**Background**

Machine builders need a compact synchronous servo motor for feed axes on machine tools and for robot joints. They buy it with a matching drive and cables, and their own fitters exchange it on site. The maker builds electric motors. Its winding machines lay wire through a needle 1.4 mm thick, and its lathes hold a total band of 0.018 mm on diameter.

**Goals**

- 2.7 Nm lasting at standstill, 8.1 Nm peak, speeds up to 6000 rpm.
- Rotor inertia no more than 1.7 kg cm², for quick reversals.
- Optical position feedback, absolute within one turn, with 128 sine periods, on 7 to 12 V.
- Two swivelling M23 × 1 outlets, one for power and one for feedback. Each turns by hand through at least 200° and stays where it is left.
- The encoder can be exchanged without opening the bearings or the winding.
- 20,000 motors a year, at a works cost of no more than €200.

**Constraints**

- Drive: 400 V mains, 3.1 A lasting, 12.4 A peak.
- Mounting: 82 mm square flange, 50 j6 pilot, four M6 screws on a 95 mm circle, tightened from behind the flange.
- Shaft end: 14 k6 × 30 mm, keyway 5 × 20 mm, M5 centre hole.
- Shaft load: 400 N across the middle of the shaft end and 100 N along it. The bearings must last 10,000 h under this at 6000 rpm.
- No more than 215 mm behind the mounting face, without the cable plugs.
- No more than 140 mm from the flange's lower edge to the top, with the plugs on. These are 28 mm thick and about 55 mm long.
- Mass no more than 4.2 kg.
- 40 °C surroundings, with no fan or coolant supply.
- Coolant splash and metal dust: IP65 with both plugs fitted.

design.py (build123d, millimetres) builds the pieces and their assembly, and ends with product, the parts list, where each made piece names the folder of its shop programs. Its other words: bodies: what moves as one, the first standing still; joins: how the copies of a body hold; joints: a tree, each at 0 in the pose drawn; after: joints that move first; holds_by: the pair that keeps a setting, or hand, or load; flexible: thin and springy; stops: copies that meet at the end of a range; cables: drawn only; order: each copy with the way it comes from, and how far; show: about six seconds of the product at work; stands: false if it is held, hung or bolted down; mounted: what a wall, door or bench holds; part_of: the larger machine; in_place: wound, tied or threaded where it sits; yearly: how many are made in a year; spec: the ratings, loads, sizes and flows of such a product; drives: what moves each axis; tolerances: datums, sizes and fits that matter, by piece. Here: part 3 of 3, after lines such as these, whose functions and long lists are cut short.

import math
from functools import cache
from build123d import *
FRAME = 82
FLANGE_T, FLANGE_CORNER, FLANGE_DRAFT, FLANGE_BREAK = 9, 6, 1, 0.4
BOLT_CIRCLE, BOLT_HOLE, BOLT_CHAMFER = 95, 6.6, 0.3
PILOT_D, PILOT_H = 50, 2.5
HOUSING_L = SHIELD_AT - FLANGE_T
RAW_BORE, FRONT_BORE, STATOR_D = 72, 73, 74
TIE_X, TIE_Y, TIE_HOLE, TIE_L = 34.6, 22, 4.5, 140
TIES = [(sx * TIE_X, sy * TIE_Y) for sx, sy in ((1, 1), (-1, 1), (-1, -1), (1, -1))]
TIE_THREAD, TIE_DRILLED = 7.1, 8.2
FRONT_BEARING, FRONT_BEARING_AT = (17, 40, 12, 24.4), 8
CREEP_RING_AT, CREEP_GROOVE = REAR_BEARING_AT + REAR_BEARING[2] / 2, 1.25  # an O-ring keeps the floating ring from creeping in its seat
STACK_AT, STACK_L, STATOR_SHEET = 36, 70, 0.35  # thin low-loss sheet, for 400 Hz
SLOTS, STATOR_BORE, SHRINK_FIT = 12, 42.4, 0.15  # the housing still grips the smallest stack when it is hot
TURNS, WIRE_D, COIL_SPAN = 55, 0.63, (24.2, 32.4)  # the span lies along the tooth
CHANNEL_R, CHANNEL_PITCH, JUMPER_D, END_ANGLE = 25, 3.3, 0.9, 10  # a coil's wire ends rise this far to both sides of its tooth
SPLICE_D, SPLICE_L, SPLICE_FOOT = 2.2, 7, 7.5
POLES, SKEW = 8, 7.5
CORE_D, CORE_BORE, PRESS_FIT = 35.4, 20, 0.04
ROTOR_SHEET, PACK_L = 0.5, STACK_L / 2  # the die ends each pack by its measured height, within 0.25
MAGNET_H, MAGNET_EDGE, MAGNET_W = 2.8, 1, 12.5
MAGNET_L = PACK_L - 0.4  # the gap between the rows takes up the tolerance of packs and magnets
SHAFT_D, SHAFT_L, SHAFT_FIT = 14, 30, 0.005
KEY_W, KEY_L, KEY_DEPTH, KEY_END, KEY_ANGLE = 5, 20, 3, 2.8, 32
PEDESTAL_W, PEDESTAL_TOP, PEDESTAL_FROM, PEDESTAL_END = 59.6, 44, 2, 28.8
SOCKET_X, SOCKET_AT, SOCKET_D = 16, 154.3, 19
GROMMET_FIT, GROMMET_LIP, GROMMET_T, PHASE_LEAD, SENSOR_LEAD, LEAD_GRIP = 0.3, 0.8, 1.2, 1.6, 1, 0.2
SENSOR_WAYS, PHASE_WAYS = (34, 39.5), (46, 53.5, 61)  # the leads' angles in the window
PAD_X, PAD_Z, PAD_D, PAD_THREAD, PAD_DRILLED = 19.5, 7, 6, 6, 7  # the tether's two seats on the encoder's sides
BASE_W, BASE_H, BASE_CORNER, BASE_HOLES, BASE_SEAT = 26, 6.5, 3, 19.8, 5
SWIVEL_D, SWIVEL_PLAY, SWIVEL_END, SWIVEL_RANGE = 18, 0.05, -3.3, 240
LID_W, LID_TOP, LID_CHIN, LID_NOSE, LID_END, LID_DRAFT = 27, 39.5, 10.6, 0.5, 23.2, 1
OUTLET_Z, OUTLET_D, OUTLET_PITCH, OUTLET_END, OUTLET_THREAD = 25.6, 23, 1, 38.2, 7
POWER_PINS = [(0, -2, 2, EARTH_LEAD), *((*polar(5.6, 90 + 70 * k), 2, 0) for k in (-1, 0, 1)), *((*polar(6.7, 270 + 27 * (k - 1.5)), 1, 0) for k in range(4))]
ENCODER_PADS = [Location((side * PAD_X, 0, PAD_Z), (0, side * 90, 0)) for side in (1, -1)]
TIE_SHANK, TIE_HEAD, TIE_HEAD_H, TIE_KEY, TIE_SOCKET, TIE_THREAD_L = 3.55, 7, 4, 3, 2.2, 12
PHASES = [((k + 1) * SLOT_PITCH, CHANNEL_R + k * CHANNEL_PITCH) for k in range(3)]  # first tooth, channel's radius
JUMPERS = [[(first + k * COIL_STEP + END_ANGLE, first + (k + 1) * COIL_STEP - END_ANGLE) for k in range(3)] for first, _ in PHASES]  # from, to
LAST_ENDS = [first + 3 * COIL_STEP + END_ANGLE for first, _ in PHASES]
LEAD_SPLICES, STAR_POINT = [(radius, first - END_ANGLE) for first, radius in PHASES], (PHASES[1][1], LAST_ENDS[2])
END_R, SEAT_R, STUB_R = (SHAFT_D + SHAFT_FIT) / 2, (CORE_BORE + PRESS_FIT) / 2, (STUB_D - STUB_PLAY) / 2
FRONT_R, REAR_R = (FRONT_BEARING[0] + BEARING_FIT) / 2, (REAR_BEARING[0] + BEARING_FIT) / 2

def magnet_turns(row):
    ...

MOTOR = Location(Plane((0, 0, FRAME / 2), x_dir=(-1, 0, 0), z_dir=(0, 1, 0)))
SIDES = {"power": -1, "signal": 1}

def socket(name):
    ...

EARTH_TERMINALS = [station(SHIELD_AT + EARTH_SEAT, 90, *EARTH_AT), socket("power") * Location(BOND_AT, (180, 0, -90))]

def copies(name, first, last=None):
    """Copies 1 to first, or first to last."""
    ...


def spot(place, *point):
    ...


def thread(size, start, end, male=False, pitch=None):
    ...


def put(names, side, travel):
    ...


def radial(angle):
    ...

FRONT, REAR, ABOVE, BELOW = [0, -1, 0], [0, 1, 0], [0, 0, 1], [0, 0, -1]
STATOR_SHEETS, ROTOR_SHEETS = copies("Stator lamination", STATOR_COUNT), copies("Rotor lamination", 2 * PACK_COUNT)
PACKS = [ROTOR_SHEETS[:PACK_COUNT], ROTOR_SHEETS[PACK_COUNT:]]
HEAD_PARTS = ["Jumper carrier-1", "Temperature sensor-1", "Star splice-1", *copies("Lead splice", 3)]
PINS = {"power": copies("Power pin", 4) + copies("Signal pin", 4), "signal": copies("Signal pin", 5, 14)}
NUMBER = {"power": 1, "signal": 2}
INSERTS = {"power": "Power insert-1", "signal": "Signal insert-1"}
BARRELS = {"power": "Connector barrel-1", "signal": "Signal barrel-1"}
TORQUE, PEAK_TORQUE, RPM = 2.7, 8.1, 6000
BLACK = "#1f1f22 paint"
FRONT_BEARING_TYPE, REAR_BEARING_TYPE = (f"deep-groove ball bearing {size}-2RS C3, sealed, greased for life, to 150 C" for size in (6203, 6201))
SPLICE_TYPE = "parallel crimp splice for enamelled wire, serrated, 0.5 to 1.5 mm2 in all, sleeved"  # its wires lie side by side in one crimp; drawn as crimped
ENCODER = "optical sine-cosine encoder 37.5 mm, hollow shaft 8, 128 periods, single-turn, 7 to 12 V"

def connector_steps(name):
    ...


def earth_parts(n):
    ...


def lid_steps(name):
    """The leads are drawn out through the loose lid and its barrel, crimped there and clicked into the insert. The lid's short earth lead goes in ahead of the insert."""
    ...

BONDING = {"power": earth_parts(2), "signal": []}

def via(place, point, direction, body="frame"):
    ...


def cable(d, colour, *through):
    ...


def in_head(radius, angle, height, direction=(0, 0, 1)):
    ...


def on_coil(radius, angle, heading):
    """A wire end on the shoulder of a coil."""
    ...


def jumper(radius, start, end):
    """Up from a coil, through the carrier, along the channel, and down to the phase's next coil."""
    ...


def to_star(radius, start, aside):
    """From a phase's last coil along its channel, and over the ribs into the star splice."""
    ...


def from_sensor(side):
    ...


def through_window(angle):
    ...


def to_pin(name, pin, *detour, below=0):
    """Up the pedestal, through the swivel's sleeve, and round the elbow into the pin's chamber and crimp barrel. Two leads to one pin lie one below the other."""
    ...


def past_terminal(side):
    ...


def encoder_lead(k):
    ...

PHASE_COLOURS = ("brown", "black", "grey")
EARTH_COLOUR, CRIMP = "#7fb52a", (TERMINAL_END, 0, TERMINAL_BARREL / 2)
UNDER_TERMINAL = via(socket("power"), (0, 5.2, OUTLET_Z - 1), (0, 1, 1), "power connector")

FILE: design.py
CABLES = [
    *[cable(PHASE_LEAD, colour, in_head(*splice_at, SPLICE_FOOT + SPLICE_L), *through_window(window), *to_pin("power", pin))
      for colour, splice_at, window, pin in zip(PHASE_COLOURS, LEAD_SPLICES, PHASE_WAYS, POWER_PINS[1:4])],
    *[cable(JUMPER_D, colour, on_coil(*splice_at, 1), in_head(*splice_at, SPLICE_FOOT)) for colour, splice_at in zip((*PHASE_COLOURS, "grey"), (*LEAD_SPLICES, STAR_POINT))],
    *[cable(JUMPER_D, colour, *jumper(radius, *ends)) for colour, (_, radius), jumpers in zip(PHASE_COLOURS, PHASES, JUMPERS) for ends in jumpers],
    *[cable(JUMPER_D, colour, *to_star(radius, last, aside)) for colour, (_, radius), last, aside in zip(PHASE_COLOURS, PHASES, LAST_ENDS, (-0.5, 0.5))],
    cable(PHASE_LEAD, EARTH_COLOUR, via(EARTH_TERMINALS[0], CRIMP, (1, 0, 0)), via(MOTOR, (23, 13, SOCKET_AT - 1), (-0.25, 1, 0.35)),
          *to_pin("power", POWER_PINS[0], UNDER_TERMINAL, below=PHASE_LEAD / 2)),
    cable(PHASE_LEAD, EARTH_COLOUR, via(EARTH_TERMINALS[1], CRIMP, (1, 0, 0), "power connector"), *to_pin("power", POWER_PINS[0], below=-PHASE_LEAD / 2)[-2:]),
    *[cable(SENSOR_LEAD, colour, *from_sensor(side), *through_window(window), *to_pin("power", pin, past_terminal(side)))
      for colour, side, window, pin in zip(("red", "blue"), (-1, 1), SENSOR_WAYS, POWER_PINS[5:7])],
    *[cable(0.8, colour, *encoder_lead(k)) for k, colour in enumerate(("red", "blue", "white", "brown", "pink", "black", "grey", "green"))],
]

product = {
    "name": "Synchronous servo motor, 82 mm flange, 2.7 N m",
    "yearly": 20000,

    "pieces": {
        "Flange": {"folder": "flange", "material": "aluminium A380", "finish": "aluminium",  # its rim is painted black, its turned faces stay bare
                   "threads": [thread(4, (x, y, FLANGE_T), (x, y, FLANGE_T - TIE_THREAD)) for x, y in TIES]},
        "Housing": {"folder": "housing", "material": "aluminium 6063-T6", "finish": BLACK, "inside": "aluminium"},
        "Rear shield": {"folder": "rear_shield", "material": "aluminium A380", "finish": BLACK},
        "Encoder cover": {"folder": "encoder_cover", "material": "aluminium A380", "finish": BLACK},
        "Rating plate": {"folder": "rating_plate", "material": "PET", "finish": "light grey plastic"},
        "Tie screw": {"folder": "tie_screw", "material": "bolt steel 23MnB4", "finish": "blackened steel", "threads": [thread(4, (0, 0, TIE_THREAD_L - TIE_L), (0, 0, -TIE_L), male=True)]},
        "Bearing keeper": {"folder": "bearing_keeper", "material": "steel DC01", "finish": "zinc steel"},
        "Stator lamination": {"folder": "stator_lamination", "material": "electrical steel M270-35A", "finish": "steel"},
        "Slot liner": {"folder": "slot_liner", "material": "PET", "finish": "#e3cf9a plastic"},  # the film is faced with aramid paper, class F
        "Coil former": {"folder": "coil_former", "material": "PPS-GF40", "finish": "black plastic"},
        "Jumper carrier": {"folder": "jumper_carrier", "material": "PPS-GF40", "finish": "black plastic"},
        "Shaft": {"folder": "shaft", "material": "steel C45", "finish": "steel"},
        "Rotor lamination": {"folder": "rotor_lamination", "material": "electrical steel M400-50A", "finish": "steel"},
        "Rotor end plate": {"folder": "rotor_end_plate", "material": "aluminium 6061-T6", "finish": "aluminium"},
        "Encoder tether": {"folder": "encoder_tether", "material": "stainless spring steel 301", "finish": "stainless steel"},
        "Lead grommet": {"folder": "lead_grommet", "material": "silicone", "finish": "#a8402c rubber"},
        "Connector base": {"folder": "connector_base", "material": "zinc", "finish": BLACK},
        "Connector elbow": {"folder": "connector_elbow", "material": "zinc", "finish": BLACK},
        "Connector lid": {"folder": "connector_lid", "material": "zinc", "finish": BLACK},
        "Lid gasket": {"folder": "lid_gasket", "material": "rubber FKM", "finish": "black rubber"},
        "Connector barrel": {"folder": "connector_barrel", "material": "brass C360", "finish": "nickel"},
        "Signal barrel": {"folder": "signal_barrel", "material": "brass C360", "finish": "nickel"},
        "Power insert": {"folder": "power_insert", "material": "PBT-GF30 V0", "finish": "black plastic"},
        "Signal insert": {"folder": "signal_insert", "material": "PBT-GF30 V0", "finish": "black plastic"},
        "Coil": {"bought": f"enamelled copper wire {WIRE_D}, grade 2, class H, {TURNS} turns", "material": "copper", "finish": "copper", "grams": 27},  # drawn as one bundle
        "Potting": {"bought": "two-part epoxy potting resin, class F, filled", "material": "epoxy resin", "finish": "#c99a4a plastic", "grams": 118},
        "Bandage": {"bought": "glass tape 0.08, three layers in epoxy resin", "material": "glass fibre and epoxy resin", "finish": "#d9d2a8 plastic", "grams": 14},
        "Magnet": {"bought": f"arc magnet N38UH, {MAGNET_W} x {MAGNET_H} x {MAGNET_L}, crowned", "material": "neodymium", "finish": "nickel", "grams": 7.4},
        "Temperature sensor": {"bought": "silicon temperature sensor KTY84-130, in two sleeves for reinforced insulation, 4 kV", "material": "glass", "finish": "white plastic", "grams": 0.2},
        "Lead splice": {"bought": SPLICE_TYPE, "material": "copper, tinned", "finish": "tin", "grams": 0.2},
        "Star splice": {"bought": SPLICE_TYPE, "material": "copper, tinned", "finish": "tin", "grams": 0.2},
        "Front bearing outer ring": {"bought": FRONT_BEARING_TYPE, "material": "bearing steel 100Cr6", "finish": "steel"},
        "Front bearing inner ring": {"bought": FRONT_BEARING_TYPE, "material": "bearing steel 100Cr6", "finish": "steel"},
        "Rear bearing outer ring": {"bought": REAR_BEARING_TYPE, "material": "bearing steel 100Cr6", "finish": "steel"},
        "Rear bearing inner ring": {"bought": REAR_BEARING_TYPE, "material": "bearing steel 100Cr6", "finish": "steel"},
        "Wave washer": {"bought": "wave spring washer for bearing 6201, 31.6 x 26.4 x 0.4, free 3, 50 N at 1.6", "material": "spring steel", "finish": "bright steel", "grams": 0.744, "flexible": True},
        "Bearing circlip": {"bought": "shaft circlip DIN 471 17 x 1, groove 16.2 x 1.1", "material": "spring steel", "finish": "blackened spring steel", "grams": 0.833, "flexible": True},
        "Shaft seal": {"bought": "rotary shaft seal 17 x 28 x 5, type A, FKM", "material": "rubber FKM", "finish": "#5c302c rubber", "grams": 4},
        "Flange O-ring": {"bought": "ORING 70x1.5", "material": "rubber FKM"},
        "Shield O-ring": {"bought": "ORING 71x1.5", "material": "rubber FKM"},
        "Cover O-ring": {"bought": "ORING 58x1.5", "material": "rubber FKM"},
        "Bearing O-ring": {"bought": "ORING 31.5x1.5", "material": "rubber FKM"},
        "Seat O-ring": {"bought": "ORING 21x1", "material": "rubber FKM"},
        "Swivel O-ring": {"bought": "ORING 15.5x1.5", "material": "rubber FKM"},
        "Friction ring": {"bought": "tolerance ring for a bore of 18, 2.5 wide, strip 0.2, slips at 2.8 N m", "material": "stainless spring steel 301", "finish": "stainless steel",
                          "grams": 0.2, "flexible": True},
        "Wire ring": {"bought": "round wire snap ring DIN 7993 A18, on a shaft 18, wire 1.6", "material": "spring steel", "finish": "steel, oiled", "grams": 0.83},
        "Encoder body": {"bought": ENCODER, "material": "aluminium, with two ball bearings", "finish": "aluminium", "grams": 58,
                         "threads": [thread(3, spot(pad, 0, 0, 0), spot(pad, 0, 0, -PAD_THREAD)) for pad in ENCODER_PADS]},
        "Encoder hub": {"bought": ENCODER, "material": "stainless steel, with the code disc", "finish": "stainless steel", "grams": 16},
        "Encoder board": {"bought": ENCODER, "material": "glass-epoxy board", "finish": "green plastic", "grams": 6},
        "Encoder plug": {"bought": "keyed crimp plug, 8 poles, 1.25 pitch", "material": "nylon", "finish": "white plastic", "grams": 0.4},
        "Earth terminal": {"bought": "crimp ring terminal M3, uninsulated, 0.5-1.5 mm2", "material": "copper, tinned", "finish": "tin", "grams": 0.42},
        "Lock washer": {"bought": "spring lock washer M3, DIN 127 B, 3.1 x 6.2 x 0.8", "material": "spring steel", "finish": "zinc steel", "grams": 0.114},
        "Lead sleeve": {"bought": "silicone insulating sleeve 10 x 0.6, class H", "material": "silicone", "finish": "#a8402c rubber", "grams": 0.5},
        "Power pin": {"bought": "crimp pin contact 2 mm for M23, with retaining clip, 630 V 20 A", "material": "brass", "finish": "gold", "grams": 0.7},
        "Signal pin": {"bought": "crimp pin contact 1 mm for M23, with retaining clip, 7 A", "material": "brass", "finish": "gold", "grams": 0.15},
        "Cover screw": {"bought": "ISO7380 M3x8", "finish": BLACK},
        "Base screw": {"bought": "hexalobular pan head screw M3 x 10, ISO 14583", "material": "steel", "finish": BLACK, "grams": 0.9,
                       "threads": [thread(3, (0, 0, 0), (0, 0, -10), male=True)]},
        "Lid screw": {"bought": "hexalobular pan head screw M2.5 x 10, ISO 14583", "material": "steel", "finish": BLACK, "grams": 0.6,
                      "threads": [thread(2.5, (0, 0, 0), (0, 0, -10), male=True)]},
        "Keeper screw": {"bought": "ISO4762 M3x8"},
        "Hub screw": {"bought": "ISO4762 M4x12"},
        "Encoder screw": {"bought": "ISO7045 M3x5"},
        "Tether screw": {"bought": "ISO7045 M3x6"},
        "Earth screw": {"bought": "ISO7045 M3x6"},
    },
    "bodies": {
        "frame": ["Flange-1"],
        "rotor": ["Shaft-1", "Bearing circlip-1", "Front bearing inner ring-1", "Rear bearing inner ring-1", "Bandage-1", "Encoder hub-1", "Hub screw-1",
                  *copies("Rotor end plate", 2), *ROTOR_SHEETS, *copies("Magnet", 2 * POLES)],
        **{f"{name} connector": [*(f"{piece}-{n}" for piece in ("Connector elbow", "Connector lid", "Lid gasket", "Wire ring", "Lead sleeve", "Swivel O-ring", "Friction ring")),
                                 *copies("Lid screw", 2 * n - 1, 2 * n), BARRELS[name], INSERTS[name], *PINS[name], *BONDING[name]]
           for name, n in NUMBER.items()},
    },
    "joins": [
        *[[a, b, "weld"] for a, b in zip(STATOR_SHEETS, STATOR_SHEETS[1:])],  # laser seams in the four grooves
        *[[sheet, "Housing-1", "press"] for sheet in STATOR_SHEETS],  # shrunk in, with the housing at 180 C
        *[[part, "Potting-1", "glue"] for part in (*copies("Coil", SLOTS), *copies("Slot liner", SLOTS), *copies("Coil former", 2), *HEAD_PARTS, "Housing-1")],
        *[[part, "Shaft-1", "press"] for part in (*ROTOR_SHEETS, *copies("Rotor end plate", 2), "Front bearing inner ring-1", "Rear bearing inner ring-1")],
        *[[part, f"Rotor end plate-{k // POLES + 1}", "glue"] for k, part in enumerate(copies("Magnet", 2 * POLES))],
        *[[part, "Bandage-1", "glue"] for part in copies("Magnet", 2 * POLES)],
        ["Shaft seal-1", "Flange-1", "press"],
        ["Lead grommet-1", "Rear shield-1", "press"],
        *[[f"Lead sleeve-{n}", f"Connector elbow-{n}", "press"] for n in (1, 2)],
        ["Rating plate-1", "Housing-1", "glue"],
        ["Encoder plug-1", "Encoder board-1", "press"],  # it is held by its friction latch and can be pulled
        *[[BARRELS[name], f"Connector lid-{n}", "press"] for name, n in NUMBER.items()],  # knurled, and sealed with retaining compound
        *[[INSERTS[name], BARRELS[name], "snap"] for name in NUMBER],
        *[[pin, INSERTS[name], "snap"] for name in NUMBER for pin in PINS[name]],
        *[[f"Friction ring-{n}", f"Connector elbow-{n}", "press"] for n in (1, 2)],
    ],
    "joints": [
        {"name": "shaft", "type": "hinge", "on": "frame", "moves": "rotor", "at": spot(MOTOR, 0, 0, 0), "axis": FRONT},
        # a connector passes its neighbour once that is turned outward
        *[{"name": f"{name} swivel", "type": "hinge", "on": "frame", "moves": f"{name} connector", "at": spot(socket(name), 0, 0, BASE_H), "axis": [0, 0, -SIDES[name]],
           "range": [90 - SWIVEL_RANGE / 2, 90 + SWIVEL_RANGE / 2], "after": {f"{other} swivel": 90}, "holds_by": [f"Friction ring-{NUMBER[name]}", f"Connector base-{NUMBER[name]}"]}
          for name, other in (("power", "signal"), ("signal", "power"))],
    ],
    "stops": [{"joint": f"{name} swivel", "at": 90 + end * SWIVEL_RANGE / 2, "between": [f"Connector elbow-{n}", "Rear shield-1"]} for name, n in NUMBER.items() for end in (-1, 1)],
    # 2.7 N m is the lasting torque at standstill and 60 K; at 6000 rpm iron (40 W) and friction (17 W) leave 1.4 N m at 60 K and 2.1 N m at 100 K
    "drives": [{"joint": "shaft", "by": ["Coil-1", "Magnet-1"], "rated": TORQUE, "peak": PEAK_TORQUE, "speed": RPM * 6, "brake": False}],
    "cables": CABLES,
    "order": [
        {"put": ["Flange-1"]},
        put(["Front bearing outer ring-1", "Front bearing inner ring-1"], REAR, 20),
        put("Bearing keeper-1", REAR, 15),
        put(copies("Keeper screw", 4), REAR, 15),
        put("Flange O-ring-1", REAR, 20),
        *[{"group": f"pack {k}", "steps": [{"put": pack[:1]}, *(put(sheet, side, 1) for sheet in pack[1:])]} for k, (pack, side) in enumerate(zip(PACKS, (FRONT, REAR)), 1)],
        {"group": "rotor", "steps": [
            {"put": ["Shaft-1"]},
            put("Rotor end plate-1", REAR, 140),
            put("@pack 1", REAR, 135),
            put("@pack 2", REAR, 100),
            put("Rotor end plate-2", REAR, 65),
            *[put(f"Magnet-{row * POLES + k + 1}", radial(a - KEY_ANGLE), 10) for row in (0, 1) for k, a in enumerate(magnet_turns(row))],
            {"put": ["Bandage-1"], "in_place": "wound"},
            put(["Rear bearing outer ring-1", "Rear bearing inner ring-1"], REAR, 40)]},
        put("@rotor", REAR, 60),
        put("Bearing circlip-1", FRONT, 45),
        put("Shaft seal-1", FRONT, 45),
        {"group": "stack", "steps": [
            {"put": STATOR_SHEETS[:1]},
            *[put(sheet, REAR, 1) for sheet in STATOR_SHEETS[1:]],
            put(copies("Slot liner", SLOTS), REAR, 80),
            put("Coil former-1", FRONT, 15),
            put("Coil former-2", REAR, 15),
            {"put": copies("Coil", SLOTS), "in_place": "wound"},
            put("Temperature sensor-1", REAR, 15),
            put("Jumper carrier-1", REAR, 15),
            put(["Star splice-1", *copies("Lead splice", 3)], REAR, 15)]},
        {"group": "stator", "steps": [
            {"put": ["Housing-1"]},
            put("@stack", REAR, 120),
            {"put": ["Potting-1"], "in_place": "poured"}]},
        put("@stator", REAR, 160),
        put("Wave washer-1", REAR, 30),
        {"group": "shield", "steps": [{"put": ["Rear shield-1"]}, put("Shield O-ring-1", FRONT, 15), put("Bearing O-ring-1", FRONT, 15), put("Lead grommet-1", REAR, 40),
                                      *(put(part, REAR, 40) for part in earth_parts(1))]},
        put("@shield", REAR, 40),
        put(copies("Tie screw", 4), REAR, 180),
        *connector_steps("power"), *connector_steps("signal"), *lid_steps("power"), *lid_steps("signal"),
        {"group": "encoder", "steps": [{"put": ["Encoder body-1", "Encoder hub-1", "Encoder board-1"]}, put("Encoder tether-1", FRONT, 20),
                                       put("Encoder screw-1", radial(0), 10), put("Encoder screw-2", radial(180), 10)]},
        put("@encoder", REAR, 35),
        put(["Hub screw-1", *copies("Tether screw", 2)], REAR, 40),
        put("Encoder plug-1", REAR, 12),
        {"group": "cover", "steps": [{"put": ["Encoder cover-1"]}, put("Cover O-ring-1", FRONT, 10)]},
        put("@cover", REAR, 15),
        put(copies("Cover screw", 4), REAR, 15),
        put("Rating plate-1", [1, 0, 0], 10),
    ],
    "show": [
        {"move": {"power swivel": 120, "signal swivel": 120}, "seconds": 1},
        {"move": {"shaft": 1080}, "seconds": 2},
        {"move": {"shaft": 900}, "seconds": 0.6},
        {"move": {"shaft": 0}, "seconds": 1.6},
        {"move": {"power swivel": 0, "signal swivel": 0}, "seconds": 1},
    ],
    "tolerances": {
        "Shaft": {"features": [{"at": [0, -END_R, -SHAFT_L / 2], "size": [-0.004, 0.007]},  # shaft end, 14 k6
                               {"at": [0, -FRONT_R, FRONT_BEARING_AT + FRONT_BEARING[2] / 2], "size": "js5"},
                               {"at": [0, -REAR_R, CREEP_RING_AT], "size": "js5"},
                               {"at": [0, -SEAT_R, STACK_AT + PACK_L], "size": "js5"}]},
        "Flange": {"features": [{"at": [PILOT_D / 2, 0, -PILOT_H / 2], "size": [-0.007, 0.011]}]},  # pilot, j6 with its lower limit 0.002 down for the lathe
        "Housing": {"features": [{"at": [STATOR_D / 2, 0, HOUSING_L / 2], "size": "JS7"}]},
        "Stator lamination": {"features": [{"at": [(STATOR_D + SHRINK_FIT) / 2, 0, STATOR_SHEET / 2], "size": [-0.045, 0.045]}]},
        "Rotor lamination": {"features": [{"at": [0, -CORE_BORE / 2, ROTOR_SHEET / 2], "size": [-0.028, 0.028]}]},
    },
    "stands": False,
    "mounted": ["Flange-1"],
    "part_of": "machine tool or robot axis",
    # IP65 holds with both cable plugs screwed on
    "spec": {"size": [FRAME, SHAFT_L + SOCKET_AT + OUTLET_END, FRAME / 2 + PEDESTAL_TOP + LID_TOP], "grams": 3600, "ip": 65, "volts": 400,
             "mates": [["Flange-1", f"PCD {BOLT_CIRCLE}"], *([barrel, f"M{OUTLET_D}x{OUTLET_PITCH}"] for barrel in BARRELS.values())],
             "loads": [{"joint": "shaft", "newton_metres": PEAK_TORQUE}, {"on": "Shaft-1", "newtons": 400, "way": BELOW, "at": spot(MOTOR, 0, 0, -SHAFT_L / 2)},
                       {"on": "Shaft-1", "newtons": 100, "way": REAR, "at": spot(MOTOR, 0, 0, -SHAFT_L)}]},
}
